Hand-over after the visit to the assembly plant.

The customer runs its own lines and repairs them in its own workshop. It needs a guided pneumatic cylinder: a short-stroke air cylinder with its guide built in, to lift, push, clamp or carry a gripper without turning. We expect to sell about 4,000 a year.

**Performance**
- Bore 32 mm, stroke 20 mm, filtered air at 1.5 to 10 bar.
- Payload 155 N, hung 50 mm ahead of the tool face. Lying level, it must still move this load at 1.5 bar.
- Speed up to 0.8 m/s. Each end stop takes 0.4 J.
- Static loads, each alone, about the middle of the guide: 1,260 N sideways, 20.79 N m of tilt, 49.14 N m of roll about the stroke axis.

**Room and surroundings**
- Retracted, at most 115 mm long, 125 mm wide and 55 mm high, and at most 1.8 kg.
- Indoors, -5 to 60 °C.

**What it must fit**
- Air: G1/8 to ISO 228, from the side or from above.
- Machine: two fixings 43 mm apart, M6 screws from above or M8 from below, with 12 mm centring sleeves. Some stations hold it by its side or rear end, with M6 screws and 9 mm sleeves.
- Tools: four M6 screws on 41 x 30 mm, with 9 mm sleeves.
- End-position switches: their stock magnetic type, for 8 mm T-slots.

**Repairs**
They want to change seals and worn guide parts themselves, with hand tools and a small press.

It is a middle-priced product: they compare quotes, but a stopped line costs them more than the unit.

Our works cuts, bends, welds, turns, mills and grinds. Regular suppliers cast, forge, mould plastics and rubber, extrude, heat-treat and coat.

# The design

**What the air gives and what the load asks**

A 32 mm piston gives π/4 × 32² / 10 = 80.4 N per bar: 121 N at 1.5 bar, 482 N at 6 bar and 804 N at 10 bar. A 12 mm piston rod leaves 415 N for the return at 6 bar. Lifting 155 N plus about 9 N of moving parts therefore needs a little over 2 bar, before friction.

Force along the stroke is plentiful. The hard parts are the load hanging far ahead of the guide, and friction when only 1.5 bar is available.

The end stops limit speed. At 0.8 m/s, 0.4 J allows 2 × 0.4 / 0.8² = 1.25 kg in motion, and the unit's own moving parts count towards it.

**Three bores side by side**

Stacking the cylinder above its guide fails on height. The cylinder needs 37 mm across its retaining-ring grooves and a guide bore needs 26 mm, which makes 63 mm before any wall. The limit is 55 mm.

So the cylinder lies in the middle of one block, with a guide rod on each side, 80 mm apart. The block is 68 mm long, 114 mm wide and 50 mm high. A 14 mm yoke plate joins the three rods, 2 mm ahead of the block when retracted.

**Why the guide runs on balls**

Each rod runs in two bushings with centres 33 mm apart. At full stroke the payload hangs 121 mm ahead of the guide's middle, a moment of 18.8 N m. Each front bushing carries 155/4 + 18,755/(2 × 33) = 323 N, and each rear one 245 N.

The four loads add up to 1,137 N. Plain bushes at a friction coefficient of 0.15 would drag with 171 N, and 121 N of thrust would not move them. Ball bushings cost more but remove nearly all of that drag.

At the rear I take sealed compact bushings, 16 x 24 x 30 mm, rated 625 N static and 925 N dynamic. The roll load asks more of the front ones, so these are 16 x 26 x 36 mm, rated at least 1,000 N static. The payload uses at most two fifths of either static rating.

The 16 mm rods are hardened, chromed shafting, since the balls run directly on them. Their worst bending is at the plate, where half the 1,260 N side load acts 57 mm away: 36 N m, or about 95 MPa across the tapped end. They overhang the block by 20 mm when retracted. This keeps the rearmost wiper on the full rod diameter even at the hard stop.

**The plate and its three joints**

The guide rods sit 2.5 mm deep in the plate, each held by an M8 screw. Preloaded to 15 kN, the screw keeps the rod's end face shut up to about 38 N m. Its head then presses on 69 mm² at 217 MPa. That is above the 170 MPa proof stress of 6063-T6. 6061-T6 would hold, but steel is three times as stiff and its tool threads wear less, so the plate is mild steel, milled from flat bar and zinc plated. Steel adds about 0.3 kg to the moving mass.

The piston rod must not fight the two guides. It only butts on the plate, and its M6 screw has a 6.6 mm hole, so the rod finds its own centre before the screw is tightened.

**One extrusion as body and barrel**

The body is aluminium 6063-T6. In steel it would weigh about 1.9 kg alone, more than the whole allowance. At 4,000 a year an extrusion die gives the outline and both sensor slots along the full length. Milling from solid would mean cutting two T-slots in every block.

The piston runs directly in the honed and anodised bore, without a liner. Honing still needs a supplier. All bores are finished last, which also removes the burrs of the air drillings.

The section is tight. The machine's fixing holes pass between cylinder and guide bores with 2.1 mm of wall on each side. The sensor slots leave 4.1 mm over the cylinder bore and 1.6 mm over the retaining-ring grooves. At 10 bar the hoop stress is about 1 × 16.5 / 3.6 = 5 MPa at the cap seats.

**Closing the ends and stopping the piston**

Bolted covers would add a circle of tapped holes at each end of every block. Each turned aluminium cap is instead shut in between a shoulder and a DIN 472 ring. At 10 bar the air pushes the blind rear cap out with 855 N, which is 7.6 MPa on the groove's 113 mm² shoulder.

A 90 Shore A nitrile ring on each cap takes the impact. It stands 1.5 mm proud of the cap's nose, which is the hard stop in an overload. I estimate 1.2 mm of squeeze at 0.4 J and 10 bar, to be tested.

**Air and signals**

Each chamber has a G1/8 port in the side and one on top. The top ports carry flush plugs, which also fit the side ports. The guide rods lie 2.5 mm below the piston axis, and a 2.8 mm drilling from each side port crosses at least 1.6 mm above the near guide bore. At 0.8 m/s the air in it moves at 804 × 0.8 / 6.2 = 104 m/s, well below the speed of sound.

A ferrite ring on the aluminium piston is meant to work the customer's switches. Their leads lie in the slots, and there is no wiring inside.

**Bought parts**

Ball bushings, rod bush, seals, O-rings, wear band, magnet, retaining rings and cap screws are bought. The seals are nitrile, which suits compressed air at -5 to 60 °C.

**Assembly and repair**

The bushings are pressed in from the front, the rear ones first, through the wider bores of the front ones. A mandrel that fits those wider bores centres the rear bushings on their seats, which have no lead-in chamfer. The piston set follows, then the front cap and its ring. The guide rods go through their bushings and the plate goes on. Pin keys in the rods' rear ends hold them against their screws. The piston rod screw comes last, while a key through the open rear of the bore holds the rod. The rear cap then closes the bore.

For a new piston seal, the workshop removes the rear ring and pushes the plate back by its 2 mm gap, which moves the rear cap's O-ring out of its seat. With the cap out, a key holds the piston rod while its screw is undone. Rod and piston then come out backwards, and the plate stays on. The rod seal needs the plate off. Worn bushings are pressed out forwards through the 21 mm holes behind them.

**Check against the brief**

- **Bore and stroke:** met, 32 and 20 mm.
- **Payload:** met, 323 N on each front bushing against 1,000 N and 245 N on each rear one against 625 N, at full stroke.
- **Moving the payload at 1.5 bar, level:** to be tested, because seal friction decides it.
- **Pressure to 10 bar:** met on strength, with 7.6 MPa in the 2.1 mm walls and on the ring grooves against 170 MPa; every unit is leak-tested.
- **Speed:** 0.8 m/s is met only with up to 0.37 kg of tool. The full payload must be throttled to about 0.22 m/s to stay within 0.4 J.
- **End impact, 0.4 J:** to be tested.
- **Side load, 1,260 N:** met at the bushings, 315 N each against at least 625 N, but not shown at the plate. Each rod's end face, 2.5 mm deep in the plate, takes 630 N × 59.5 mm = 37.5 N m. That needs 14.7 kN of preload, and screws tightened to 15 kN can scatter by more than that margin. Their grade, torque and head pressure must be settled before release.
- **Tilt, 20.79 N m:** met, 315 N per bushing against at least 625 N.
- **Roll, 49.14 N m:** to be tested. Each rod takes 49.14 / 0.08 = 614 N, nearly all on its front bushing. The plate holds the rod's end square, 40.5 mm ahead of that bushing's middle at full stroke. Even on bushings that did not yield at all, the rod's bending would then add 614 × 15.9 / 33 = 296 N, where 15.9 mm is 40.5² / 2 / (40.5 + 33 / 3). That makes 910 N against at least 1,000 N. With 16 x 24 x 30 mm bushings at the front too, 78 mm apart, I estimate up to 730 N against 625 N. Curing that through the pitch alone would need about 91 mm, and the extra 13 mm of solid block and steel plate weighs 0.18 kg and would take the unit past 1.8 kg.
- **Size:** met, 104 x 114 x 50 mm against 115 x 125 x 55 mm.
- **Mass:** met, 1.70 kg against 1.8 kg.
- **Temperature:** to be tested at both ends.
- **Air, machine, tool and switch fittings:** met in size, with G1/8 ports, fixings 43 mm apart, tool threads on 41 x 30 mm and slots for 8 mm switches. Whether the magnet trips their stock type is to be tested. Mounting on the rear end stays open: the guide rods stand out 20 mm there, and the customer must say whether its stations have room for them.
- **Repairs:** to be tested. The sequence above needs only hand tools and a small press, but the 2 mm push brings the middle of the rear cap's O-ring less than 1 mm past its seat. If the cap still sticks, it needs a tapped hole to pull it by.
- **Price:** not costed; to be worked out for 4,000 a year before release.

Three limits go into the instructions. A side force on the tool face also tilts the guide, so it may be only 235 N at full stroke, which keeps the worst bushing within 315 N. There is no brake, so a vertical load sinks when the air is vented. Each station that lifts must therefore have a pilot-operated check valve screwed into the port that carries the load. We buy this valve with a built-in hand vent and pack one with every unit ordered for lifting. The vent lets out the air that the valve traps, and is to be opened with the load propped before any repair. The valve isn't in the model or its parts list yet. Like the air fittings, it comes on top of the size and mass above, which the customer has yet to accept. The gap behind the plate closes from 22 to 2 mm and must be guarded.

design.py (build123d, millimetres) builds the pieces and their assembly, and ends with product, the parts list, where each made piece names the folder of its shop programs. Its other words: bodies: what moves as one, the first standing still; joins: how the copies of a body hold; joints: a tree, each at 0 in the pose drawn; flexible: thin and springy; stops: copies that meet at the end of a range; order: each copy with the way it comes from, and how far; show: about six seconds of the product at work; stands: false if it is held, hung or bolted down; mounted: what a wall, door or bench holds; carries: the load of its use; yearly: how many are made in a year; spec: the ratings, loads, sizes and flows of such a product; drives: what moves each axis; tools: tool points with their payload; tolerances: datums, sizes and fits that matter, by piece.

FILE: design.py
"""Guided pneumatic cylinder: 32 mm bore, 20 mm stroke, ball-bushing guide, drawn retracted."""
from math import pi, radians, tan

from build123d import *


# Axis
BORE, STROKE = 32, 20  # as rated
PISTON_Z = 24.5  # piston axis above the mounting face
GUIDE_Z = 22
GUIDE_PITCH = 80
WORK_BAR, MOST_BAR = 6, 10

# Edges
CORNER = 1  # chamfer on the long edges of the housing and the four corners of the plate
LEAD, BREAK = 0.5, 0.3  # chamfers that lead into seats and onto shafts
SEAL_LEAD_ANGLE = 30  # cones that a seal passes
DRILL_POINT = 140
COARSE_PITCH = {6: 1, 8: 1.25}  # ISO 261

# Housing
HOUSING_L, HOUSING_W, HOUSING_H = 68, 114, 50
SLOT_PITCH = 10
SLOT_MOUTH = 5.1  # T-slot for 8 mm proximity switches
SLOT_W, SLOT_DEPTH, SLOT_LIP, SLOT_R = 6.5, 5.5, 1.3, 0.3  # inside of the T-slot
MOUNT_X, MOUNT_PITCH = 29, 43
MOUNT_CBORE_D = 11  # for ISO 4762 M6
MOUNT_CBORE_DEPTH, MOUNT_CORE = 6.8, 6.8
MOUNT_THREAD, MOUNT_THREAD_DEPTH = 8, 16  # M8 from below
MOUNT_SEAT_D, MOUNT_SEAT_DEPTH = 12, 2.6  # 12 H7 for centring sleeves
FIX_LOW_Z, FIX_HIGH_Z = 6, 44  # holes for side and end mounting, with threads and sleeve seats as on the tool face
SIDE_FIX_X = 46  # beside the rear bushing, whose narrower bore leaves the lower hole its wall
FIX_THREAD_DEPTH, FIX_CORE_DEPTH = 12, 15

# Ports: G1/8 to ISO 228
PORT_X = (17, 56)
SIDE_PORT_Z = 39.5
TOP_PORT_Y = -26
PORT_THREAD, PORT_PITCH, PORT_CORE, PORT_MOUTH = 9.73, 0.907, 8.8, 10.4
PORT_DEPTH, PORT_THREAD_DEPTH = 9, 7.5
AIR_D, AIR_Z = 2.8, 38  # drilling from each side port, over the guide bore
RISER_D = 2.7  # from each top port down to that drilling
AIR_DEPTH = 50  # from the port side, out into the cap seat

# Retaining rings: DIN 472, 35 x 1.5
RING_BORE, RING_T, RING_GROOVE_D, RING_GROOVE_W = 35, 1.5, 37, 1.6
RING_B, RING_B_TIP, RING_LUG, RING_EYE, RING_GAP_ANGLE = 3.4, 2, 5.4, 2.5, 24
RING_MARGIN = 2  # from the housing's end to the groove; short, as the ring bears a fifth of the groove's rated load

# Caps
CAP_SEAT_D = 33  # wider than the bore, so that the piston seal clears the air drillings
CAP_SEAT_PAST_PORT = 2
FRONT_CAP_L, REAR_CAP_L = 13.5, 8.5
CAP_D = 32.95  # 33 f8
CAP_FLANGE_D, CAP_FLANGE_T, CAP_END_PLAY = 34.8, 1.5, 0.3
ORING_BORE, ORING_CORD = 30, 1.5
ORING_GROOVE_D, ORING_GROOVE_W, ORING_LAND = 30.7, 2, 1.2  # 15 to 27% squeeze over all limits
NOSE_D, NOSE_L, NOSE_LEAD, NECK_D, NECK_W = 20, 2.5, 0.7, 19, 1.2  # carries the cushion ring; hard stop in an overload
CAP_BORE = 12.6
ROD_SEAL_D, ROD_SEAL_W, ROD_SEAL_DEPTH, WIPER_PROUD = 20, 7, 6, 1.5  # in a groove, its wiper lip outside the cap
COLLAR_BORE, COLLAR_T = 16, 1.5  # outer wall of that groove: it backs the seal against the air
WIPER_NECK_D = 15.8  # passes through the collar
BUSH_BORE, BUSH_D, BUSH_L, BUSH_OVERSIZE = 12, 14, 6, 0.05  # ISO 3547 wrapped bush in a 14 H7 seat
CUSHION_D, CUSHION_T, BEAD_T = 28.5, 4, 1.1  # 90 Shore A: 0.4 J at 10 bar takes 1.2 of the 1.5 that it stands over the nose
VENT_W, VENT_DEPTH, VENTS = 3, 1, 4  # let the air past a cushion that the piston rests on

# Piston
PISTON_D, PISTON_L = 31.6, 16
FRONT_LAND, MID_LAND = 1.4, 1.1
BAND_GROOVE_D, BAND_GROOVE_W, BAND_T, BAND_W, BAND_GAP = 29, 4.2, 1.45, 4, 1.5  # a 1.5 band is sold 1.42 to 1.48 thick
SEAL_GROOVE_D, SEAL_GROOVE_W, SEAL_W = 24, 3.5, 3.25
MAGNET_BORE, MAGNET_D, MAGNET_GROOVE_W, MAGNET_W, MAGNET_GAP = 25, 31, 3.2, 3, 0.5
SEAL_SQUEEZE = 0.3  # how far a free sealing lip stands into the face that it seals on
PILOT_D, PILOT_DEPTH = 12, 2  # 12 H7, centres the piston on its rod
SPANNER_HOLE_D, SPANNER_HOLE_DEPTH, SPANNER_HOLE_PITCH = 3, 4, 15  # the guide rods have holes of the same size

# Piston rod
PISTON_ROD_D = 11.97  # 12 f8
STUD_D, STUD_PITCH, STUD_L, RELIEF_D, RELIEF_W = 8, 1, 13.5, 6.5, 2  # M8 x 1
STUD_SOCKET, STUD_SOCKET_MOUTH = 4.05, 4.9  # a 4 mm key holds the rod, so the seal meets no spanner flats
STUD_SOCKET_DEPTH, STUD_PILOT_D, STUD_PILOT_DEPTH = 4, 4.2, 5
ROD_THREAD, ROD_CORE, ROD_THREAD_DEPTH, ROD_CORE_DEPTH, ROD_SCREW_L = 6, 5, 15, 18, 20  # M6

# Guide
GUIDE_D = 16  # h6 shafting
GUIDE_OVERHANG = 20
GUIDE_TIP, GUIDE_TIP_ANGLE = 1, 30
GUIDE_THREAD, GUIDE_CORE, GUIDE_THREAD_DEPTH, GUIDE_CORE_DEPTH, GUIDE_SCREW_L = 8, 6.8, 16, 20, 16  # M8
GUIDE_SPANNER_PITCH = 8  # two holes in the soft core of the rear end: a pin key holds the rod against its screw
BUSHING_D, BUSHING_L = 24, 30  # at the rear: ISO 10285 series 1, in a 24 J7 bore
FRONT_BUSHING_D, FRONT_BUSHING_L = 26, 36  # takes the roll load, in a 26 J7 bore
BUSHING_OVERSIZE = 0.03  # the press fit alone holds such a bushing
BUSHING_X = 0.5  # the rear wiper stays on the rod's full diameter up to the hard stop
GUIDE_EXIT_D = 21  # leaves the shoulder that the rear bushing is pressed against
BALL_D, BALL_PITCH, BALL_ROWS, BALLS_IN_ROW, FRONT_BALLS_IN_ROW = 3, 3.05, 5, 7, 9
CAGE_BORE, WIPER_BORE, WIPER_W = 16.8, 16.04, 1  # the wipers rub on the rod and are drawn just clear of it
END_RING_W, BUSHING_WAIST, RACE_W, RACE_MARGIN = 3.5, 0.5, 7, 4.5  # steel race plates stand out of the cage

# Yoke plate
PLATE_T, PLATE_W, PLATE_H = 14, 108, 47
PLATE_GAP = 2
GUIDE_SEAT_D, GUIDE_SEAT_DEPTH = 16.04, 2.5  # 16 E7: the play takes up the pitch errors of plate and housing
GUIDE_HOLE_D, GUIDE_CBORE_D, GUIDE_CBORE_DEPTH = 9, 14, 8.5
ROD_HOLE_D, ROD_CBORE_D, ROD_CBORE_DEPTH = 6.6, 11, 6.5
TOOL_PITCH_Y, TOOL_PITCH_Z, TOOL_THREAD, TOOL_CORE = 41, 30, 6, 5  # M6, through
TOOL_SEAT_D, TOOL_SEAT_DEPTH = 9, 2.1  # 9 H7 for centring sleeves

# Port plug
PLUG_FACE_D, PLUG_SOCKET, PLUG_SOCKET_MOUTH = 8.5, 5.05, 6  # for a 5 mm key
PLUG_THREAD_L, PLUG_SOCKET_DEPTH, PLUG_PILOT_D, PLUG_PILOT_DEPTH = 6, 4, 5.2, 4.8
PLUG_ORING_BORE, PLUG_ORING_CORD = 6, 1  # wide enough to ring the off-centre drilling of a side port too
PLUG_SPIGOT_D, PLUG_SPIGOT_L = 6.2, 0.78  # keeps the O-ring on, and limits its squeeze to 22%

# Limits to ISO 286, as [under, over] on the size as drawn. They hold after coating.
BORE_FIT = [0, 0.062]  # 32 H9
CAP_SEAT_FIT, CAP_FIT = [0, 0.039], [-0.014, 0.025]  # 33 H8/f8
RING_BORE_FIT, CAP_FLANGE_FIT = [0, 0.1], [-0.1, 0]  # 35 H10, 34.8 h10
RING_GROOVE_FIT = [0, 0.1]  # 37 H10
ORING_GROOVE_FIT = [-0.062, 0]  # 30.7 h9
ROD_SEAL_FIT, COLLAR_FIT = [0, 0.052], [0, 0.07]  # 20 H9, 16 H10
BUSH_SEAT_FIT = [0, 0.018]  # 14 H7
PISTON_FIT = [-0.062, 0]  # 31.6 h9: the lands stay 0.1 under the wear band
BAND_GROOVE_FIT = [-0.033, 0]  # 29 h8: the band has 0.04 to 0.26 of play in the bore
SEAL_GROOVE_FIT, MAGNET_GROOVE_FIT = [-0.052, 0], [-0.052, 0]  # 24 h9, 25 h9
PILOT_FIT, PISTON_ROD_FIT = [0, 0.018], [-0.013, 0.014]  # 12 H7/f8
BUSHING_SEAT_FIT = [-0.009, 0.012]  # 24 J7, 26 J7
GUIDE_SEAT_FIT = [-0.008, 0.01]  # 16 E7
MOUNT_SEAT_FIT, TOOL_SEAT_FIT = [0, 0.018], [0, 0.015]  # 12 H7, 9 H7

# Sizes that follow from those above
CAP_FACE = RING_MARGIN + RING_T  # from the housing's end to a cap's outer face
CAP_SHOULDER = CAP_FACE + CAP_FLANGE_T + CAP_END_PLAY
FRONT_SEAT_DEPTH = PORT_X[0] + CAP_SEAT_PAST_PORT
REAR_SEAT_DEPTH = HOUSING_L - PORT_X[1] + CAP_SEAT_PAST_PORT
PLATE_X = -PLATE_GAP - PLATE_T
PLATE_Z = HOUSING_H / 2
PISTON_X = CAP_FACE + FRONT_CAP_L - NOSE_L + CUSHION_T + STROKE
PISTON_ROD_L = PLATE_GAP + PISTON_X + PILOT_DEPTH  # without its stud
GUIDE_L = GUIDE_SEAT_DEPTH + PLATE_GAP + HOUSING_L + GUIDE_OVERHANG
BUSHING_SEAT_DEPTH = BUSHING_X + FRONT_BUSHING_L + BUSHING_L
BUSHING_MIDDLES = (BUSHING_X + FRONT_BUSHING_L / 2, BUSHING_SEAT_DEPTH - BUSHING_L / 2)  # front and rear
GUIDE_MIDDLE_X = sum(BUSHING_MIDDLES) / 2
BAND_GROOVE_Z = FRONT_LAND
SEAL_GROOVE_Z = BAND_GROOVE_Z + BAND_GROOVE_W + MID_LAND
MAGNET_GROOVE_Z = SEAL_GROOVE_Z + SEAL_GROOVE_W + MID_LAND
PISTON_GROOVES = [
    (BAND_GROOVE_D, BAND_GROOVE_Z, BAND_GROOVE_W, BAND_GROOVE_FIT),
    (SEAL_GROOVE_D, SEAL_GROOVE_Z, SEAL_GROOVE_W, SEAL_GROOVE_FIT),
    (MAGNET_BORE, MAGNET_GROOVE_Z, MAGNET_GROOVE_W, MAGNET_GROOVE_FIT),
]
GUIDE_Y = (-GUIDE_PITCH / 2, GUIDE_PITCH / 2)
MOUNT_Y = (-MOUNT_PITCH / 2, MOUNT_PITCH / 2)
SLOT_Y = (-SLOT_PITCH / 2, SLOT_PITCH / 2)
SIDE_HOLES = [(SIDE_FIX_X, z) for z in (FIX_LOW_Z, FIX_HIGH_Z)]  # as (x, z)
END_HOLES = [(y, FIX_LOW_Z) for y in MOUNT_Y] + [(y, FIX_HIGH_Z) for y in GUIDE_Y]  # as (y, z), clear of the bores and the rear ports
TOOL_HOLES = [(i * TOOL_PITCH_Y / 2, j * TOOL_PITCH_Z / 2) for i, j in ((-1, -1), (1, -1), (1, 1), (-1, 1))]

UP = (Align.CENTER, Align.CENTER, Align.MIN)
DOWN = (Align.CENTER, Align.CENTER, Align.MAX)


def lead_length(step):
    """Length of a seal's lead-in cone that narrows by step on the radius."""
    return step / tan(radians(SEAL_LEAD_ANGLE))


def point_length(d):
    """Length of a drill's point."""
    return d / 2 / tan(radians(DRILL_POINT / 2))


def oring_groove_z(cap_length):
    return cap_length - NOSE_L - ORING_LAND - ORING_GROOVE_W


def half_section(points):
    """A sketch through (diameter, z) points, to be revolved about Z."""
    with BuildSketch(Plane.XZ) as section:
        with BuildLine():
            Polyline([(d / 2, z) for d, z in points], close=True)
        make_face()
    return section.sketch


def ring_section(bore, d, z, width):
    return half_section([(bore, z), (d, z), (d, z + width), (bore, z + width)])


def tapped_section(thread, core, thread_depth, core_depth):
    """A blind tapped hole that runs up from z = 0, with its chamfer and drill point."""
    return half_section([
        (0, 0), (thread + 2 * BREAK, 0), (thread, BREAK), (thread, thread_depth),
        (core, thread_depth), (core, core_depth), (0, core_depth + point_length(core)),
    ])


def pilot_section(d, depth, mouth, top):
    """The drilled pilot hole of a hexagon socket. It runs down from z = top."""
    return half_section([(0, top), (mouth, top), (d, top - (mouth - d) / 2), (d, top - depth), (0, top - depth - point_length(d))])


def hexagon(across_flats, z):
    with BuildSketch(Plane.XY.offset(z)) as outline:
        RegularPolygon(across_flats / 2, 6, major_radius=False)
    return outline.sketch


def seat(d, depth, mouth):
    """Cuts a flat-bottomed hole, chamfered out to mouth, at the current locations."""
    Cylinder(d / 2, depth, align=DOWN, mode=Mode.SUBTRACT)
    Cone(d / 2, mouth / 2, (mouth - d) / 2, align=DOWN, mode=Mode.SUBTRACT)


def slot_corners(y):
    """Corners of the sensor slot at y, as (y, z), from one lip round to the other."""
    side = [(SLOT_MOUTH / 2, 0), (SLOT_MOUTH / 2, SLOT_LIP), (SLOT_W / 2, SLOT_LIP), (SLOT_W / 2, SLOT_DEPTH)]
    return [(y + u, HOUSING_H - v) for u, v in side] + [(y - u, HOUSING_H - v) for u, v in reversed(side)]


def bore_end(seat_depth):
    """One end of the cylinder bore as (diameter, depth): ring groove, shoulder, cap seat and lead-in cones."""
    return [
        (0, 0), (RING_BORE + 2 * LEAD, 0), (RING_BORE, LEAD),
        (RING_BORE, RING_MARGIN), (RING_GROOVE_D, RING_MARGIN),
        (RING_GROOVE_D, RING_MARGIN + RING_GROOVE_W), (RING_BORE, RING_MARGIN + RING_GROOVE_W),
        (RING_BORE, CAP_SHOULDER), (CAP_SEAT_D + 2 * LEAD, CAP_SHOULDER), (CAP_SEAT_D, CAP_SHOULDER + lead_length(LEAD)),
        (CAP_SEAT_D, seat_depth), (BORE, seat_depth + lead_length((CAP_SEAT_D - BORE) / 2)),
    ]


def housing_profile():
    """Outline of the extrusion, with its two sensor slots."""
    with BuildSketch(Plane.YZ) as profile:
        Rectangle(HOUSING_W, HOUSING_H, align=(Align.CENTER, Align.MIN))
        chamfer(profile.vertices(), CORNER)
        for y in SLOT_Y:
            Polygon(*reversed(slot_corners(y)), align=None, mode=Mode.SUBTRACT)
        fillet(profile.vertices().filter_by_position(Axis.X, -SLOT_PITCH, SLOT_PITCH), SLOT_R)
    return profile.sketch


def make_housing():
    top = Plane.XY.offset(HOUSING_H)
    side = Plane.XZ.offset(HOUSING_W / 2)
    underside = Plane((0, 0, 0), x_dir=(1, 0, 0), z_dir=(0, 0, -1))
    far_side = Plane((0, HOUSING_W / 2, 0), x_dir=(1, 0, 0), z_dir=(0, 1, 0))
    front, rear = Plane((0, 0, 0), x_dir=(0, -1, 0), z_dir=(-1, 0, 0)), Plane.YZ.offset(HOUSING_L)
    with BuildPart() as housing:
        extrude(housing_profile(), HOUSING_L)

        # Guide bores: a stepped seat from the front for both bushings, down to a shoulder
        for face, d, depth in (
            (front, BUSHING_D, BUSHING_SEAT_DEPTH),
            (front, FRONT_BUSHING_D, BUSHING_X + FRONT_BUSHING_L),
            (rear, GUIDE_EXIT_D, HOUSING_L - BUSHING_SEAT_DEPTH),
        ):
            with Locations(face), Locations([(y, GUIDE_Z) for y in GUIDE_Y]):
                seat(d, depth, d + 2 * LEAD)

        # Cylinder bore
        with BuildSketch(Plane.XY.offset(PISTON_Z)):
            with BuildLine():
                front_end = [(depth, d / 2) for d, depth in bore_end(FRONT_SEAT_DEPTH)]
                rear_end = [(HOUSING_L - depth, d / 2) for d, depth in bore_end(REAR_SEAT_DEPTH)]
                Polyline(front_end + rear_end[::-1], close=True)
            make_face()
        revolve(axis=Axis((0, 0, PISTON_Z), (1, 0, 0)), mode=Mode.SUBTRACT)

        # Side and top ports
        for face, across in ((side, SIDE_PORT_Z), (top, TOP_PORT_Y)):
            with Locations(face), Locations([(x, across) for x in PORT_X]):
                seat(PORT_THREAD, PORT_THREAD_DEPTH, PORT_MOUTH)
                Cylinder(PORT_CORE / 2, PORT_DEPTH, align=DOWN, mode=Mode.SUBTRACT)

        # Air drillings: from the side ports to the cap seats, and from the top ports down to them
        with Locations(side), Locations([(x, AIR_Z) for x in PORT_X]):
            Cylinder(AIR_D / 2, AIR_DEPTH, align=DOWN, mode=Mode.SUBTRACT)
        with Locations(top), Locations([(x, TOP_PORT_Y) for x in PORT_X]):
            Cylinder(RISER_D / 2, HOUSING_H - AIR_Z, align=DOWN, mode=Mode.SUBTRACT)

        # Mounting holes: counterbored from above, tapped and seated from below
        with Locations(top), Locations([(MOUNT_X, y) for y in MOUNT_Y]):
            CounterBoreHole(MOUNT_CORE / 2, MOUNT_CBORE_D / 2, MOUNT_CBORE_DEPTH, HOUSING_H)
        with Locations(underside), Locations([(MOUNT_X, y) for y in MOUNT_Y]):
            Cylinder(MOUNT_THREAD / 2, MOUNT_THREAD_DEPTH, align=DOWN, mode=Mode.SUBTRACT)
            seat(MOUNT_SEAT_D, MOUNT_SEAT_DEPTH, MOUNT_SEAT_D + 2 * BREAK)

        # Threads and sleeve seats for mounting on the far side or on end
        for face, holes in ((far_side, [(x, -z) for x, z in SIDE_HOLES]), (rear, END_HOLES)):
            with Locations(face), Locations(holes):
                Cylinder(TOOL_THREAD / 2, FIX_THREAD_DEPTH, align=DOWN, mode=Mode.SUBTRACT)
                Cylinder(TOOL_CORE / 2, FIX_CORE_DEPTH, align=DOWN, mode=Mode.SUBTRACT)
                seat(TOOL_SEAT_D, TOOL_SEAT_DEPTH, TOOL_SEAT_D + 2 * BREAK)
    return housing.part


def make_yoke_plate():
    """The tool face lies at x = 0, the rod side at x = PLATE_T."""
    tool_face = Plane((0, 0, 0), x_dir=(0, -1, 0), z_dir=(-1, 0, 0))
    rod_face = Plane.YZ.offset(PLATE_T)
    guides = [(y, GUIDE_Z - PLATE_Z) for y in GUIDE_Y]
    with BuildPart() as plate:
        with BuildSketch(Plane.YZ) as outline:
            Rectangle(PLATE_W, PLATE_H)
            chamfer(outline.vertices(), CORNER)
        extrude(amount=PLATE_T)

        # Seats of the guide rods
        with Locations(rod_face), Locations(guides):
            seat(GUIDE_SEAT_D, GUIDE_SEAT_DEPTH, GUIDE_SEAT_D + 2 * BREAK)

        with Locations(tool_face):
            # Sunk screws of the three rods
            with Locations(guides):
                CounterBoreHole(GUIDE_HOLE_D / 2, GUIDE_CBORE_D / 2, GUIDE_CBORE_DEPTH, PLATE_T)
            with Locations((0, PISTON_Z - PLATE_Z)):
                CounterBoreHole(ROD_HOLE_D / 2, ROD_CBORE_D / 2, ROD_CBORE_DEPTH, PLATE_T)
            # Tool threads and their sleeve seats
            with Locations(TOOL_HOLES):
                Hole(TOOL_THREAD / 2, PLATE_T)
                seat(TOOL_SEAT_D, TOOL_SEAT_DEPTH, TOOL_SEAT_D + 2 * BREAK)
    return plate.part


def make_guide_rod():
    """The tapped end lies at z = 0."""
    tip_d = GUIDE_D - 2 * GUIDE_TIP * tan(radians(GUIDE_TIP_ANGLE))
    with BuildPart() as rod:
        revolve(half_section([
            (0, 0), (GUIDE_D - 2 * LEAD, 0), (GUIDE_D, LEAD), (GUIDE_D, GUIDE_L - GUIDE_TIP), (tip_d, GUIDE_L), (0, GUIDE_L),
        ]))
        revolve(tapped_section(GUIDE_THREAD, GUIDE_CORE, GUIDE_THREAD_DEPTH, GUIDE_CORE_DEPTH), mode=Mode.SUBTRACT)
        # Holes for a pin key
        with Locations((0, 0, GUIDE_L)), PolarLocations(GUIDE_SPANNER_PITCH / 2, 2):
            Hole(SPANNER_HOLE_D / 2, SPANNER_HOLE_DEPTH)
    return rod.part


def make_piston_rod():
    """The tapped end lies at z = 0. Its lead-in cone begins inside the free lips of the rod seal."""
    tip = PISTON_ROD_L + STUD_L
    with BuildPart() as rod:
        revolve(half_section([
            (0, 0), (PISTON_ROD_D - 2 * LEAD, 0), (PISTON_ROD_D, lead_length(LEAD)),
            (PISTON_ROD_D, PISTON_ROD_L - BREAK), (PISTON_ROD_D - 2 * BREAK, PISTON_ROD_L),
            (STUD_D, PISTON_ROD_L), (STUD_D, tip - STUD_PITCH), (STUD_D - 2 * STUD_PITCH, tip), (0, tip),
        ]))
        revolve(ring_section(RELIEF_D, STUD_D, PISTON_ROD_L, RELIEF_W), mode=Mode.SUBTRACT)
        revolve(tapped_section(ROD_THREAD, ROD_CORE, ROD_THREAD_DEPTH, ROD_CORE_DEPTH), mode=Mode.SUBTRACT)
        # Hexagon socket in its pilot hole
        revolve(pilot_section(STUD_PILOT_D, STUD_PILOT_DEPTH, STUD_SOCKET_MOUTH, tip), mode=Mode.SUBTRACT)
        extrude(hexagon(STUD_SOCKET, tip), -STUD_SOCKET_DEPTH, mode=Mode.SUBTRACT)
    return rod.part


def make_piston():
    """The rod side lies at z = 0."""
    with BuildPart() as piston:
        Cylinder(PISTON_D / 2, PISTON_L, align=UP)
        with Locations(Plane.YX):
            CounterBoreHole(STUD_D / 2, PILOT_D / 2, PILOT_DEPTH, PISTON_L)
        faces = piston.faces().sort_by(Axis.Z)
        chamfer(faces[0].edges() + faces[-1].edges(), BREAK)
        # Grooves of wear band, seal and magnet
        for d, z, width, _ in PISTON_GROOVES:
            revolve(ring_section(d, BORE, z, width), mode=Mode.SUBTRACT)
        # Holes for a pin spanner
        with Locations((0, 0, PISTON_L)), PolarLocations(SPANNER_HOLE_PITCH / 2, 2):
            Hole(SPANNER_HOLE_D / 2, SPANNER_HOLE_DEPTH)
    return piston.part


def cap_section(length):
    """Flange, body and cushion nose that both caps share. The outer face lies at z = 0."""
    shoulder = length - NOSE_L
    groove = oring_groove_z(length)
    return half_section([
        (0, 0), (CAP_FLANGE_D, 0), (CAP_FLANGE_D, CAP_FLANGE_T), (CAP_D, CAP_FLANGE_T),
        (CAP_D, groove), (ORING_GROOVE_D, groove), (ORING_GROOVE_D, groove + ORING_GROOVE_W), (CAP_D, groove + ORING_GROOVE_W),
        (CAP_D, shoulder - BREAK), (CAP_D - 2 * BREAK, shoulder),
        (NECK_D, shoulder), (NECK_D, shoulder + NECK_W), (NOSE_D, shoulder + NECK_W),
        (NOSE_D, length - NOSE_LEAD), (NOSE_D - 2 * NOSE_LEAD, length), (0, length),
    ])


def make_front_cap():
    with BuildPart() as cap:
        revolve(cap_section(FRONT_CAP_L))
        # Rod passage and bush seat
        with Locations((0, 0, FRONT_CAP_L)):
            Hole(CAP_BORE / 2, FRONT_CAP_L)
            seat(BUSH_D, BUSH_L, BUSH_D + 2 * LEAD)
        # Bore of the collar with its lead-in, and the rod seal's groove behind it
        revolve(half_section([
            (0, 0), (COLLAR_BORE + 2 * LEAD, 0), (COLLAR_BORE, lead_length(LEAD)), (COLLAR_BORE, COLLAR_T), (0, COLLAR_T),
        ]), mode=Mode.SUBTRACT)
        revolve(ring_section(0, ROD_SEAL_D, COLLAR_T, ROD_SEAL_DEPTH - COLLAR_T), mode=Mode.SUBTRACT)
    return cap.part


def make_rear_cap():
    with BuildPart() as cap:
        revolve(cap_section(REAR_CAP_L))
    return cap.part


def make_cushion_ring():
    """The back, with the bead that snaps behind a cap's nose, lies at z = 0."""
    with BuildPart() as cushion:
        revolve(half_section([
            (NECK_D, 0), (CUSHION_D, 0), (CUSHION_D, CUSHION_T), (NOSE_D, CUSHION_T), (NOSE_D, BEAD_T), (NECK_D, BEAD_T),
        ]))
        with BuildSketch(Plane.XY.offset(CUSHION_T)):
            with PolarLocations((CUSHION_D + NOSE_D) / 4, VENTS):
                Rectangle(CUSHION_D - NOSE_D, VENT_W)
        extrude(amount=-VENT_DEPTH, mode=Mode.SUBTRACT)
    return cushion.part


def make_port_plug():
    """Flush G1/8 plug for a top or a side port. Its spigot bottoms in the port and carries the O-ring. The top lies at z = 0."""
    edge = (PORT_THREAD - PLUG_FACE_D) / 2
    shoulder = PLUG_SPIGOT_L - PORT_DEPTH
    with BuildPart() as plug:
        revolve(half_section([
            (0, 0), (PLUG_FACE_D, 0), (PORT_THREAD, -edge), (PORT_THREAD, edge - PLUG_THREAD_L), (PLUG_FACE_D, -PLUG_THREAD_L),
            (PLUG_FACE_D, shoulder), (PLUG_SPIGOT_D, shoulder), (PLUG_SPIGOT_D, -PORT_DEPTH), (0, -PORT_DEPTH),
        ]))
        # Hexagon socket in its pilot hole
        revolve(pilot_section(PLUG_PILOT_D, PLUG_PILOT_DEPTH, PLUG_SOCKET_MOUTH, 0), mode=Mode.SUBTRACT)
        extrude(hexagon(PLUG_SOCKET, 0), -PLUG_SOCKET_DEPTH, mode=Mode.SUBTRACT)
    return plug.part


def make_ball_bushing(bushing_d, length, balls):
    """Bought: a cage with a wiper at each end, and a race plate over each loaded row of balls."""
    outer = bushing_d + BUSHING_OVERSIZE
    inside = [(CAGE_BORE, 2 * WIPER_W), (WIPER_BORE, 2 * WIPER_W), (WIPER_BORE, WIPER_W), (CAGE_BORE, 0)]
    outside = [(bushing_d - 2 * LEAD, 0), (outer, lead_length(LEAD)), (outer, END_RING_W), (bushing_d - BUSHING_WAIST, END_RING_W)]
    end = inside + outside
    with BuildPart() as bushing:
        revolve(half_section(end + [(d, length - z) for d, z in reversed(end)]))
        # Race plates
        with BuildSketch(Plane.XY.offset(length / 2)):
            with PolarLocations(bushing_d / 2, BALL_ROWS, start_angle=90):
                Rectangle(BALL_D, RACE_W)
            Circle(outer / 2, mode=Mode.INTERSECT)
        extrude(amount=length / 2 - RACE_MARGIN, both=True)
        # Loaded rows in their windows; the return rows are left out
        with Locations((0, 0, length / 2)), PolarLocations((GUIDE_D + BALL_D) / 2, BALL_ROWS, start_angle=90):
            Box(BALL_D - 0.4, BALL_D + 0.2, balls * BALL_PITCH + 0.2, mode=Mode.SUBTRACT)
            with Locations([(0, 0, (i - (balls - 1) / 2) * BALL_PITCH) for i in range(balls)]):
                Sphere(BALL_D / 2, rotation=(0, 90, 0))
    return bushing.part


def make_rod_bush():
    with BuildPart() as bush:
        revolve(ring_section(BUSH_BORE, BUSH_D + BUSH_OVERSIZE, 0, BUSH_L))
        chamfer(bush.edges().filter_by(GeomType.CIRCLE), BREAK)
    return bush.part


def make_rod_seal():
    """Bought, drawn free: the wiper lip lies at z = 0, the pressure lips open toward +z, and its back bears on the cap's collar."""
    lip, heel, rim = BUSH_BORE - 2 * SEAL_SQUEEZE, CAP_BORE, ROD_SEAL_D + 2 * SEAL_SQUEEZE
    middle, w = (BUSH_BORE + ROD_SEAL_D) / 2, ROD_SEAL_W
    back = WIPER_PROUD + COLLAR_T
    with BuildPart() as seal:
        revolve(half_section([
            (lip, 0), (lip + 1.5, 0), (WIPER_NECK_D, WIPER_PROUD), (WIPER_NECK_D, back), (ROD_SEAL_D, back),
            (ROD_SEAL_D, 0.75 * w), (rim, w - BREAK), (rim - 1.5, w), (middle, 0.75 * w),
            (lip + 1.5, w), (lip, w - BREAK), (heel, back + COLLAR_T), (heel, WIPER_PROUD), (lip, BREAK),
        ]))
    return seal.part


def make_piston_seal():
    """Bought, drawn free: a two-way seal with a narrow waist. Its middle plane lies at z = 0."""
    inner, outer = SEAL_GROOVE_D - 2 * SEAL_SQUEEZE, BORE + 2 * SEAL_SQUEEZE
    waist, w = (inner + outer) / 2, SEAL_W / 2
    side = [(inner, w / 2), (inner + 1.5, w), (waist - 1, w), (waist, w / 2), (waist + 1, w), (outer - 2, w), (outer, w / 3)]
    with BuildPart() as seal:
        revolve(half_section(side + [(d, -z) for d, z in reversed(side)]))
    return seal.part


def split_ring(bore, d, gap):
    with BuildSketch() as ring:
        Circle(d / 2)
        Circle(bore / 2, mode=Mode.SUBTRACT)
        Rectangle(d, gap, align=(Align.MAX, Align.CENTER), mode=Mode.SUBTRACT)
    return ring.sketch


def make_wear_band():
    with BuildPart() as band:
        extrude(split_ring(BAND_GROOVE_D, BAND_GROOVE_D + 2 * BAND_T, BAND_GAP), BAND_W / 2, both=True)
    return band.part


def make_magnet_ring():
    """Bought: a pliable split ring that opens to go into its groove."""
    with BuildPart() as magnet:
        extrude(split_ring(MAGNET_BORE, MAGNET_D, MAGNET_GAP), MAGNET_W / 2, both=True)
    return magnet.part


def make_oring(bore, cord):
    with BuildPart() as oring:
        Torus((bore + cord) / 2, cord / 2)
    return oring.part


def make_retaining_ring():
    """DIN 472, as it sits in its groove, with the gap toward +x."""
    r = RING_GROOVE_D / 2
    eye_r = RING_BORE / 2 - RING_LUG + RING_EYE
    with BuildPart() as ring:
        with BuildSketch():
            Circle(r)
            with Locations(((RING_B - RING_B_TIP) / 2, 0)):
                Circle(r - (RING_B + RING_B_TIP) / 2, mode=Mode.SUBTRACT)
            Polygon((0, 0), (r, -r * tan(radians(RING_GAP_ANGLE))), (r, r * tan(radians(RING_GAP_ANGLE))), align=None, mode=Mode.SUBTRACT)
            with PolarLocations(eye_r, 2, -RING_GAP_ANGLE, 2 * RING_GAP_ANGLE, endpoint=True):
                Circle(RING_EYE)
                Circle(RING_EYE / 2, mode=Mode.SUBTRACT)
        extrude(amount=RING_T)
    return ring.part


def make_cap_screw(d, length):
    """ISO 4762. The face under the head lies at z = 0."""
    head_d, key = {6: (10, 5), 8: (13, 6)}[d]
    with BuildPart() as screw:
        revolve(half_section([
            (0, -length), (d - 1.2, -length), (d, 0.6 - length), (d, 0), (head_d, 0), (head_d, 0.9 * d), (head_d - 0.2 * d, d), (0, d),
        ]))
        with BuildSketch(Plane.XY.offset(d)):
            RegularPolygon(key / 2, 6, major_radius=False)
        extrude(amount=-0.55 * d, mode=Mode.SUBTRACT)
    return screw.part


def rearward(x, y=0, z=PISTON_Z):
    """Places a round piece at x with its own z axis toward the rear."""
    return Location((x, y, z), (0, 90, 0))


def forward(x, y=0, z=PISTON_Z):
    """Places a round piece at x with its own z axis toward the yoke plate."""
    return Location((x, y, z), (0, -90, 0))

if __name__ == "__main__":
    guide_rod, cushion = make_guide_rod(), make_cushion_ring()
    front_bushing = make_ball_bushing(FRONT_BUSHING_D, FRONT_BUSHING_L, FRONT_BALLS_IN_ROW)
    bushing = make_ball_bushing(BUSHING_D, BUSHING_L, BALLS_IN_ROW)
    cap_oring, plug_oring, plug = make_oring(ORING_BORE, ORING_CORD), make_oring(PLUG_ORING_BORE, PLUG_ORING_CORD), make_port_plug()
    retaining_ring, guide_screw = make_retaining_ring(), make_cap_screw(GUIDE_THREAD, GUIDE_SCREW_L)
    rear_face = HOUSING_L - CAP_FACE
    assembly = Compound(children=[
        Location((0, 0, 0)) * make_housing(),  # Housing-1
        *[rearward(BUSHING_X, y, GUIDE_Z) * front_bushing for y in GUIDE_Y],  # Front ball bushing
        *[rearward(BUSHING_X + FRONT_BUSHING_L, y, GUIDE_Z) * bushing for y in GUIDE_Y],  # Ball bushing
        rearward(CAP_FACE) * make_front_cap(),  # Front cap-1
        forward(rear_face) * make_rear_cap(),  # Rear cap-1
        rearward(CAP_FACE + FRONT_CAP_L - BUSH_L) * make_rod_bush(),  # Rod bush-1
        rearward(CAP_FACE - WIPER_PROUD) * make_rod_seal(),  # Rod seal-1
        rearward(CAP_FACE + oring_groove_z(FRONT_CAP_L) + ORING_GROOVE_W / 2) * cap_oring,  # Cap O-ring-1
        forward(rear_face - oring_groove_z(REAR_CAP_L) - ORING_GROOVE_W / 2) * cap_oring,  # Cap O-ring-2
        rearward(CAP_FACE + FRONT_CAP_L - NOSE_L) * cushion,  # Cushion ring-1
        forward(rear_face - REAR_CAP_L + NOSE_L) * cushion,  # Cushion ring-2
        rearward(RING_MARGIN) * retaining_ring,  # Retaining ring-1
        rearward(rear_face) * retaining_ring,  # Retaining ring-2
        *[Location((x, TOP_PORT_Y, HOUSING_H)) * plug for x in PORT_X],  # Port plug
        *[Location((x, TOP_PORT_Y, HOUSING_H - PORT_DEPTH + PLUG_SPIGOT_L / 2)) * plug_oring for x in PORT_X],  # Plug O-ring
        Location((PLATE_X, 0, PLATE_Z)) * make_yoke_plate(),  # Yoke plate-1
        *[rearward(-PLATE_GAP - GUIDE_SEAT_DEPTH, y, GUIDE_Z) * guide_rod for y in GUIDE_Y],  # Guide rod
        *[forward(PLATE_X + GUIDE_CBORE_DEPTH, y, GUIDE_Z) * guide_screw for y in GUIDE_Y],  # Guide rod screw with thread lock
        rearward(-PLATE_GAP) * make_piston_rod(),  # Piston rod-1
        forward(PLATE_X + ROD_CBORE_DEPTH) * make_cap_screw(ROD_THREAD, ROD_SCREW_L),  # Piston rod screw with thread lock-1
        rearward(PISTON_X) * make_piston(),  # Piston-1
        rearward(PISTON_X + BAND_GROOVE_Z + BAND_GROOVE_W / 2) * make_wear_band(),  # Wear band-1
        rearward(PISTON_X + SEAL_GROOVE_Z + SEAL_GROOVE_W / 2) * make_piston_seal(),  # Piston seal-1
        rearward(PISTON_X + MAGNET_GROOVE_Z + MAGNET_GROOVE_W / 2) * make_magnet_ring(),  # Magnet ring-1
    ])

FROM_FRONT, FROM_REAR, FROM_ABOVE, FROM_BELOW = [-1, 0, 0], [1, 0, 0], [0, 0, 1], [0, 0, -1]
GUIDE_SCREWS = ["Guide rod screw with thread lock-1", "Guide rod screw with thread lock-2"]
ROD_SCREW = "Piston rod screw with thread lock-1"
NEWTONS_PER_BAR = pi / 4 * BORE**2 / 10
RETURN_NEWTONS_PER_BAR = pi / 4 * (BORE**2 - PISTON_ROD_D**2) / 10
PAYLOAD_N, PAYLOAD_OVERHANG = 155, 50
SIDE_N, ROLL_NM, TILT_NM, LEVER = 1260, 49.14, 20.79, 1000  # static limits of the guide, about its middle; the moments act on a 1 m lever
IMPACT_J = 0.4


def cap_tolerances(length, *more):
    """Both caps are centred by the lands on either side of their O-ring."""
    groove = oring_groove_z(length)
    lands = [[CAP_D / 2, 0, z] for z in (groove - ORING_LAND / 2, groove + ORING_GROOVE_W + ORING_LAND / 2)]
    return {"general": "ISO 2768-mK", "datums": lands[:1], "features": [
        *[{"at": land, "size": CAP_FIT, "ra": 1.6} for land in lands],
        {"at": [CAP_FLANGE_D / 2, 0, CAP_FLANGE_T / 2], "size": CAP_FLANGE_FIT},
        {"at": [ORING_GROOVE_D / 2, 0, groove + ORING_GROOVE_W / 2], "size": ORING_GROOVE_FIT, "position": 0.04, "ra": 1.6},
        *[{"at": [(ORING_GROOVE_D + CAP_D) / 4, 0, z], "place": 0.05} for z in (groove, groove + ORING_GROOVE_W)],
        *more,
    ]}


# Supply: compressed air at 1.5 to 10 bar from the machine's 5/2 valve. The rear port extends the plate, the front port retracts it.
# To feed it from above, the two plugs move to the side ports.
# Top speed and full payload don't go together: the machine's throttles keep the impact within 0.4 J,
# which allows 800 mm/s with 0.37 kg, and 220 mm/s with 15.8 kg.
# The unit has no electric parts: the user's 24 V switches go into the slots and sense the magnet ring.
# It has no brake, and the gap behind the plate closes from 22 to 2 mm: the machine must guard it.
product = {
    "name": "Guided pneumatic cylinder, 32 mm bore, 20 mm stroke, ball-bushing guide",
    "yearly": 4000,  # an estimate for this one bore, stroke and guide
    "pieces": {
        "Housing": {"folder": "housing", "material": "aluminium 6063-T6", "finish": "anodised aluminium"},
        "Yoke plate": {"folder": "yoke_plate", "material": "mild steel S235", "finish": "zinc steel"},
        "Guide rod": {"folder": "guide_rod", "material": "hardened shaft steel", "finish": "chrome"},
        "Piston rod": {"folder": "piston_rod", "material": "stainless steel 304", "finish": "stainless steel",
                       "threads": [{"male": True, "d": STUD_D, "pitch": STUD_PITCH, "from": [0, 0, PISTON_ROD_L + RELIEF_W], "to": [0, 0, PISTON_ROD_L + STUD_L]}]},
        "Piston": {"folder": "piston", "material": "aluminium 6061-T6", "finish": "aluminium",
                   "threads": [{"male": False, "d": STUD_D, "pitch": STUD_PITCH, "from": [0, 0, PILOT_DEPTH], "to": [0, 0, PISTON_L]}]},
        "Front cap": {"folder": "front_cap", "material": "aluminium 6061-T6", "finish": "anodised aluminium"},
        "Rear cap": {"folder": "rear_cap", "material": "aluminium 6061-T6", "finish": "anodised aluminium"},
        "Cushion ring": {"folder": "cushion_ring", "material": "rubber NBR", "finish": "black rubber"},
        "Port plug": {"folder": "port_plug", "material": "free-cutting steel 11SMnPb30", "finish": "zinc steel",
                      "threads": [{"male": True, "d": PORT_THREAD, "pitch": PORT_PITCH, "from": [0, 0, 0], "to": [0, 0, -PLUG_THREAD_L]}]},
        "Ball bushing": {"bought": "compact linear ball bearing 16 x 24 x 30, polymer cage, steel race plates, sealed, C 925 N, C0 625 N",
                         "material": "bearing steel 100Cr6", "finish": "dark grey plastic", "grams": 18.3},
        "Front ball bushing": {"bought": "linear ball bearing 16 x 26 x 36 for press fit, polymer cage, steel race plates, sealed, C0 at least 1000 N",
                               "material": "bearing steel 100Cr6", "finish": "dark grey plastic", "grams": 30},
        "Rod bush": {"bought": "PTFE-lined wrapped bronze bush ISO 3547, 12 x 14 x 6", "material": "phosphor bronze", "finish": "bronze", "grams": 2},
        "Rod seal": {"bought": "pneumatic rod lip seal with wiper, for a closed groove, NBR, 12 x 20 x 7", "material": "rubber NBR", "finish": "black rubber", "grams": 1.3},
        "Piston seal": {"bought": "double-acting pneumatic piston seal, NBR, 32 x 24 x 3.25", "material": "rubber NBR", "finish": "black rubber", "grams": 1.4},
        "Wear band": {"bought": "split piston guide ring, acetal, 32 x 29 x 4", "material": "acetal (POM)", "finish": "white plastic", "grams": 0.8, "flexible": True},
        "Magnet ring": {"bought": "split rubber-bonded ferrite piston magnet, 31 x 25 x 3", "material": "rubber NBR", "finish": "#4a3b34 plastic", "grams": 2.9},
        "Cap O-ring": {"bought": f"ORING {ORING_BORE}x{ORING_CORD}", "material": "rubber NBR"},
        "Plug O-ring": {"bought": f"ORING {PLUG_ORING_BORE}x{PLUG_ORING_CORD}", "material": "rubber NBR"},
        "Retaining ring": {"bought": "internal circlip DIN 472, 35 x 1.5", "material": "spring steel", "finish": "blackened steel", "grams": 3.5, "flexible": True},
        "Guide rod screw with thread lock": {"bought": f"ISO4762 M{GUIDE_THREAD}x{GUIDE_SCREW_L}"},
        "Piston rod screw with thread lock": {"bought": f"ISO4762 M{ROD_THREAD}x{ROD_SCREW_L}"},
    },
    "bodies": {
        "housing": ["Housing-1"],
        "yoke": ["Yoke plate-1", "Guide rod-1", "Guide rod-2", *GUIDE_SCREWS, "Piston rod-1", ROD_SCREW,
                 "Piston-1", "Wear band-1", "Piston seal-1", "Magnet ring-1"],
    },
    # The caps need no join and no key: each is shut in between a shoulder and a retaining ring, and works at any angle.
    "joins": [
        *[[f"{name}-{n}", "Housing-1", "press"] for name in ("Front ball bushing", "Ball bushing") for n in (1, 2)],
        ["Rod bush-1", "Front cap-1", "press"],
        ["Rod seal-1", "Front cap-1", "snap"],
        ["Cushion ring-1", "Front cap-1", "snap"],
        ["Cushion ring-2", "Rear cap-1", "snap"],
        ["Retaining ring-1", "Housing-1", "snap"],
        ["Retaining ring-2", "Housing-1", "snap"],
        ["Wear band-1", "Piston-1", "snap"],
        ["Piston-1", "Piston rod-1", "glue"],  # anaerobic adhesive locks and seals pilot and thread
    ],
    "joints": [{"name": "stroke", "type": "slide", "on": "housing", "moves": "yoke", "at": [0, 0, PISTON_Z], "axis": FROM_FRONT, "range": [0, STROKE]}],
    "stops": [
        {"joint": "stroke", "at": 0, "between": ["Piston-1", "Cushion ring-2"]},
        {"joint": "stroke", "at": STROKE, "between": ["Piston-1", "Cushion ring-1"]},
    ],
    # The ratings are those of the outstroke; the return gives 415 N at 6 bar and 691 N at 10
    "drives": [{"joint": "stroke", "by": ["Housing-1", "Piston-1"], "rated": int(WORK_BAR * NEWTONS_PER_BAR),
                "peak": int(MOST_BAR * NEWTONS_PER_BAR), "speed": 800, "brake": False}],
    "tools": [{"on": "Yoke plate-1", "at": [PLATE_X, 0, PLATE_Z], "payload_kg": round(PAYLOAD_N / 9.81, 1)}],
    "carries": [{"on": ["Yoke plate-1"], "newtons": PAYLOAD_N}],
    "order": [
        {"put": ["Housing-1"]},
        {"put": ["Ball bushing-1", "Ball bushing-2"], "from": FROM_FRONT, "travel": 71},
        {"put": ["Front ball bushing-1", "Front ball bushing-2"], "from": FROM_FRONT, "travel": 41},
        {"group": "piston set", "steps": [
            {"put": ["Piston rod-1"]},
            {"put": ["Piston-1"], "from": FROM_REAR, "travel": 20},  # with a pin spanner, against a key in the stud
            {"put": ["Wear band-1"], "from": FROM_REAR, "travel": 18},
            {"put": ["Piston seal-1"], "from": FROM_REAR, "travel": 15},
            {"put": ["Magnet ring-1"], "from": FROM_REAR, "travel": 10},
        ]},
        {"put": ["@piston set"], "from": FROM_FRONT, "travel": 60},
        {"group": "front cap set", "steps": [
            {"put": ["Front cap-1"]},
            {"put": ["Rod bush-1"], "from": FROM_REAR, "travel": 12},
            {"put": ["Rod seal-1"], "from": FROM_FRONT, "travel": 10},  # greased and folded, it opens out behind the collar
            {"put": ["Cap O-ring-1"], "from": FROM_REAR, "travel": 10},
            {"put": ["Cushion ring-1"], "from": FROM_REAR, "travel": 8},
        ]},
        {"put": ["@front cap set"], "from": FROM_FRONT, "travel": 25},  # the bush centres the rod's cone in the seal
        {"put": ["Retaining ring-1"], "from": FROM_FRONT, "travel": 10},
        # The bushings hold each guide rod straight while the plate goes on. Keys from the rear back the three rods
        # and hold them against their screws, the piston rod's through the bore that is still open.
        {"put": ["Guide rod-1", "Guide rod-2"], "from": FROM_FRONT, "travel": 95},
        {"put": ["Yoke plate-1"], "from": FROM_FRONT, "travel": 10},
        {"put": GUIDE_SCREWS, "from": FROM_FRONT, "travel": 28},
        {"put": [ROD_SCREW], "from": FROM_FRONT, "travel": 30},  # last and retracted: bush and wear band centre the rod on the plate
        {"group": "rear cap set", "steps": [
            {"put": ["Rear cap-1"]},
            {"put": ["Cap O-ring-2"], "from": FROM_FRONT, "travel": 10},
            {"put": ["Cushion ring-2"], "from": FROM_FRONT, "travel": 8},
        ]},
        {"put": ["@rear cap set"], "from": FROM_REAR, "travel": 20},
        {"put": ["Retaining ring-2"], "from": FROM_REAR, "travel": 10},
        *[step for n in (1, 2) for step in (
            {"group": f"plug set {n}", "steps": [{"put": [f"Port plug-{n}"]}, {"put": [f"Plug O-ring-{n}"], "from": FROM_BELOW, "travel": 5}]},
            {"put": [f"@plug set {n}"], "from": FROM_ABOVE, "travel": 12},
        )],
    ],
    "show": [
        {"move": {"stroke": STROKE}, "seconds": 1.5},
        {"move": {"stroke": 0}, "seconds": 1.5},
        {"move": {"stroke": STROKE}, "seconds": 0.7},
        {"move": {"stroke": 0}, "seconds": 0.7},
        {"move": {"stroke": STROKE}, "seconds": 0.7},
        {"move": {"stroke": 0}, "seconds": 0.7},
    ],
    "tolerances": {
        "Housing": {"general": "ISO 2768-mK", "datums": [[HOUSING_L / 2, 0, 0], [HOUSING_L / 2, 0, PISTON_Z], [0, MOUNT_PITCH / 2, HOUSING_H - 5]], "features": [
            {"at": [HOUSING_L / 2, 0, PISTON_Z], "d": BORE, "size": BORE_FIT, "ra": 0.4},
            *[{"at": [x, 0, PISTON_Z], "d": CAP_SEAT_D, "size": CAP_SEAT_FIT, "position": zone, "ra": 0.8}
              for x, zone in ((FRONT_SEAT_DEPTH / 2, 0.02), (HOUSING_L - CAP_SHOULDER - 2, 0.1))],
            *[{"at": [x, 0, PISTON_Z], "d": d, "size": fit}
              for d, fit, depth in ((RING_BORE, RING_BORE_FIT, RING_MARGIN / 2), (RING_GROOVE_D, RING_GROOVE_FIT, RING_MARGIN + RING_GROOVE_W / 2))
              for x in (depth, HOUSING_L - depth)],
            *[{"at": [x, y, GUIDE_Z], "d": d, "size": BUSHING_SEAT_FIT, "position": 0.02, "ra": 0.8}
              for x, d in zip(BUSHING_MIDDLES, (FRONT_BUSHING_D, BUSHING_D)) for y in GUIDE_Y],
            *[{"at": [MOUNT_X, y, MOUNT_SEAT_DEPTH / 2], "d": MOUNT_SEAT_D, "size": MOUNT_SEAT_FIT, "position": 0.04} for y in MOUNT_Y],
            *[{"at": [x, (HOUSING_W - TOOL_SEAT_DEPTH) / 2, z], "d": TOOL_SEAT_D, "size": TOOL_SEAT_FIT, "position": 0.04} for x, z in SIDE_HOLES],
            *[{"at": [HOUSING_L - TOOL_SEAT_DEPTH / 2, y, z], "d": TOOL_SEAT_D, "size": TOOL_SEAT_FIT, "position": 0.04} for y, z in END_HOLES],
        ]},
        "Yoke plate": {"general": "ISO 2768-mK", "features": [
            *[{"at": [PLATE_T - GUIDE_SEAT_DEPTH / 2, y, GUIDE_Z - PLATE_Z], "d": GUIDE_SEAT_D, "size": GUIDE_SEAT_FIT, "position": 0.02} for y in GUIDE_Y],
            *[{"at": [TOOL_SEAT_DEPTH / 2, y, z], "d": TOOL_SEAT_D, "size": TOOL_SEAT_FIT, "position": 0.04} for y, z in TOOL_HOLES],
        ]},
        "Guide rod": {"features": [{"at": [GUIDE_D / 2, 0, GUIDE_L / 2], "size": "h6", "ra": 0.2}]},
        "Piston rod": {"features": [{"at": [PISTON_ROD_D / 2, 0, PISTON_ROD_L / 2], "size": PISTON_ROD_FIT, "ra": 0.2}]},
        "Piston": {"general": "ISO 2768-mK", "datums": [[PILOT_D / 2, 0, PILOT_DEPTH / 2]], "features": [
            {"at": [PILOT_D / 2, 0, PILOT_DEPTH / 2], "size": PILOT_FIT},
            {"at": [PISTON_D / 2, 0, FRONT_LAND / 2], "size": PISTON_FIT, "position": 0.04},
            *[{"at": [d / 2, 0, z + width / 2], "size": fit, "position": 0.02, "ra": 1.6} for d, z, width, fit in PISTON_GROOVES],
            *[{"at": [(d + PISTON_D) / 4, 0, wall], "place": 0.05} for d, z, width, _ in PISTON_GROOVES for wall in (z, z + width)],
        ]},
        "Front cap": cap_tolerances(
            FRONT_CAP_L,
            {"at": [BUSH_D / 2, 0, FRONT_CAP_L - BUSH_L / 2], "size": BUSH_SEAT_FIT, "position": 0.02, "ra": 0.8},
            {"at": [ROD_SEAL_D / 2, 0, ROD_SEAL_DEPTH - 1], "size": ROD_SEAL_FIT, "position": 0.06, "ra": 1.6},
            {"at": [COLLAR_BORE / 2, 0, COLLAR_T - BREAK], "size": COLLAR_FIT},
        ),
        "Rear cap": cap_tolerances(REAR_CAP_L),
        "Port plug": {"datums": [[0, 0, -PORT_DEPTH]], "features": [{"at": [(PLUG_SPIGOT_D + PLUG_FACE_D) / 4, 0, PLUG_SPIGOT_L - PORT_DEPTH], "place": 0.02}]},
    },
    "stands": False,
    "mounted": ["Housing-1"],
    "spec": {
        "size": [HOUSING_L + GUIDE_OVERHANG - PLATE_X, HOUSING_W, HOUSING_H],
        "grams": 1697,
        "celsius": [-5, 60],
        "impact_joules": IMPACT_J,
        "mates": [["Housing-1", "G1/8"], ["Housing-1", "M8"], ["Housing-1", "M6"], ["Yoke plate-1", "M6"]],
        "loads": [
            {"in": "Housing-1", "bar": MOST_BAR},
            {"on": "Yoke plate-1", "newtons": PAYLOAD_N, "way": [0, 0, -1], "at": [PLATE_X - PAYLOAD_OVERHANG, 0, PLATE_Z]},
            {"on": "Yoke plate-1", "newtons": SIDE_N, "way": [0, 0, -1], "at": [GUIDE_MIDDLE_X, 0, GUIDE_Z]},
            {"on": "Yoke plate-1", "newtons": ROLL_NM, "way": [0, 0, -1], "at": [GUIDE_MIDDLE_X, LEVER, GUIDE_Z]},
            {"on": "Yoke plate-1", "newtons": TILT_NM, "way": [0, 0, -1], "at": [GUIDE_MIDDLE_X - LEVER, 0, GUIDE_Z]},
        ],
        "flows": [
            {"of": "air", "bar": MOST_BAR, "in": [x, 2 - HOUSING_W / 2, SIDE_PORT_Z], "out": [face, 0, PISTON_Z - NOSE_D / 2 + 1], "bore": 2}
            for x, face in zip(PORT_X, (PISTON_X - LEAD, PISTON_X + PISTON_L + LEAD))
        ],
        "work": [{"drive": "stroke", "by": "fluid", "out": "stroke", "travel": STROKE, "newtons": int(WORK_BAR * RETURN_NEWTONS_PER_BAR), "rated": int(WORK_BAR * NEWTONS_PER_BAR)}],
    },
}
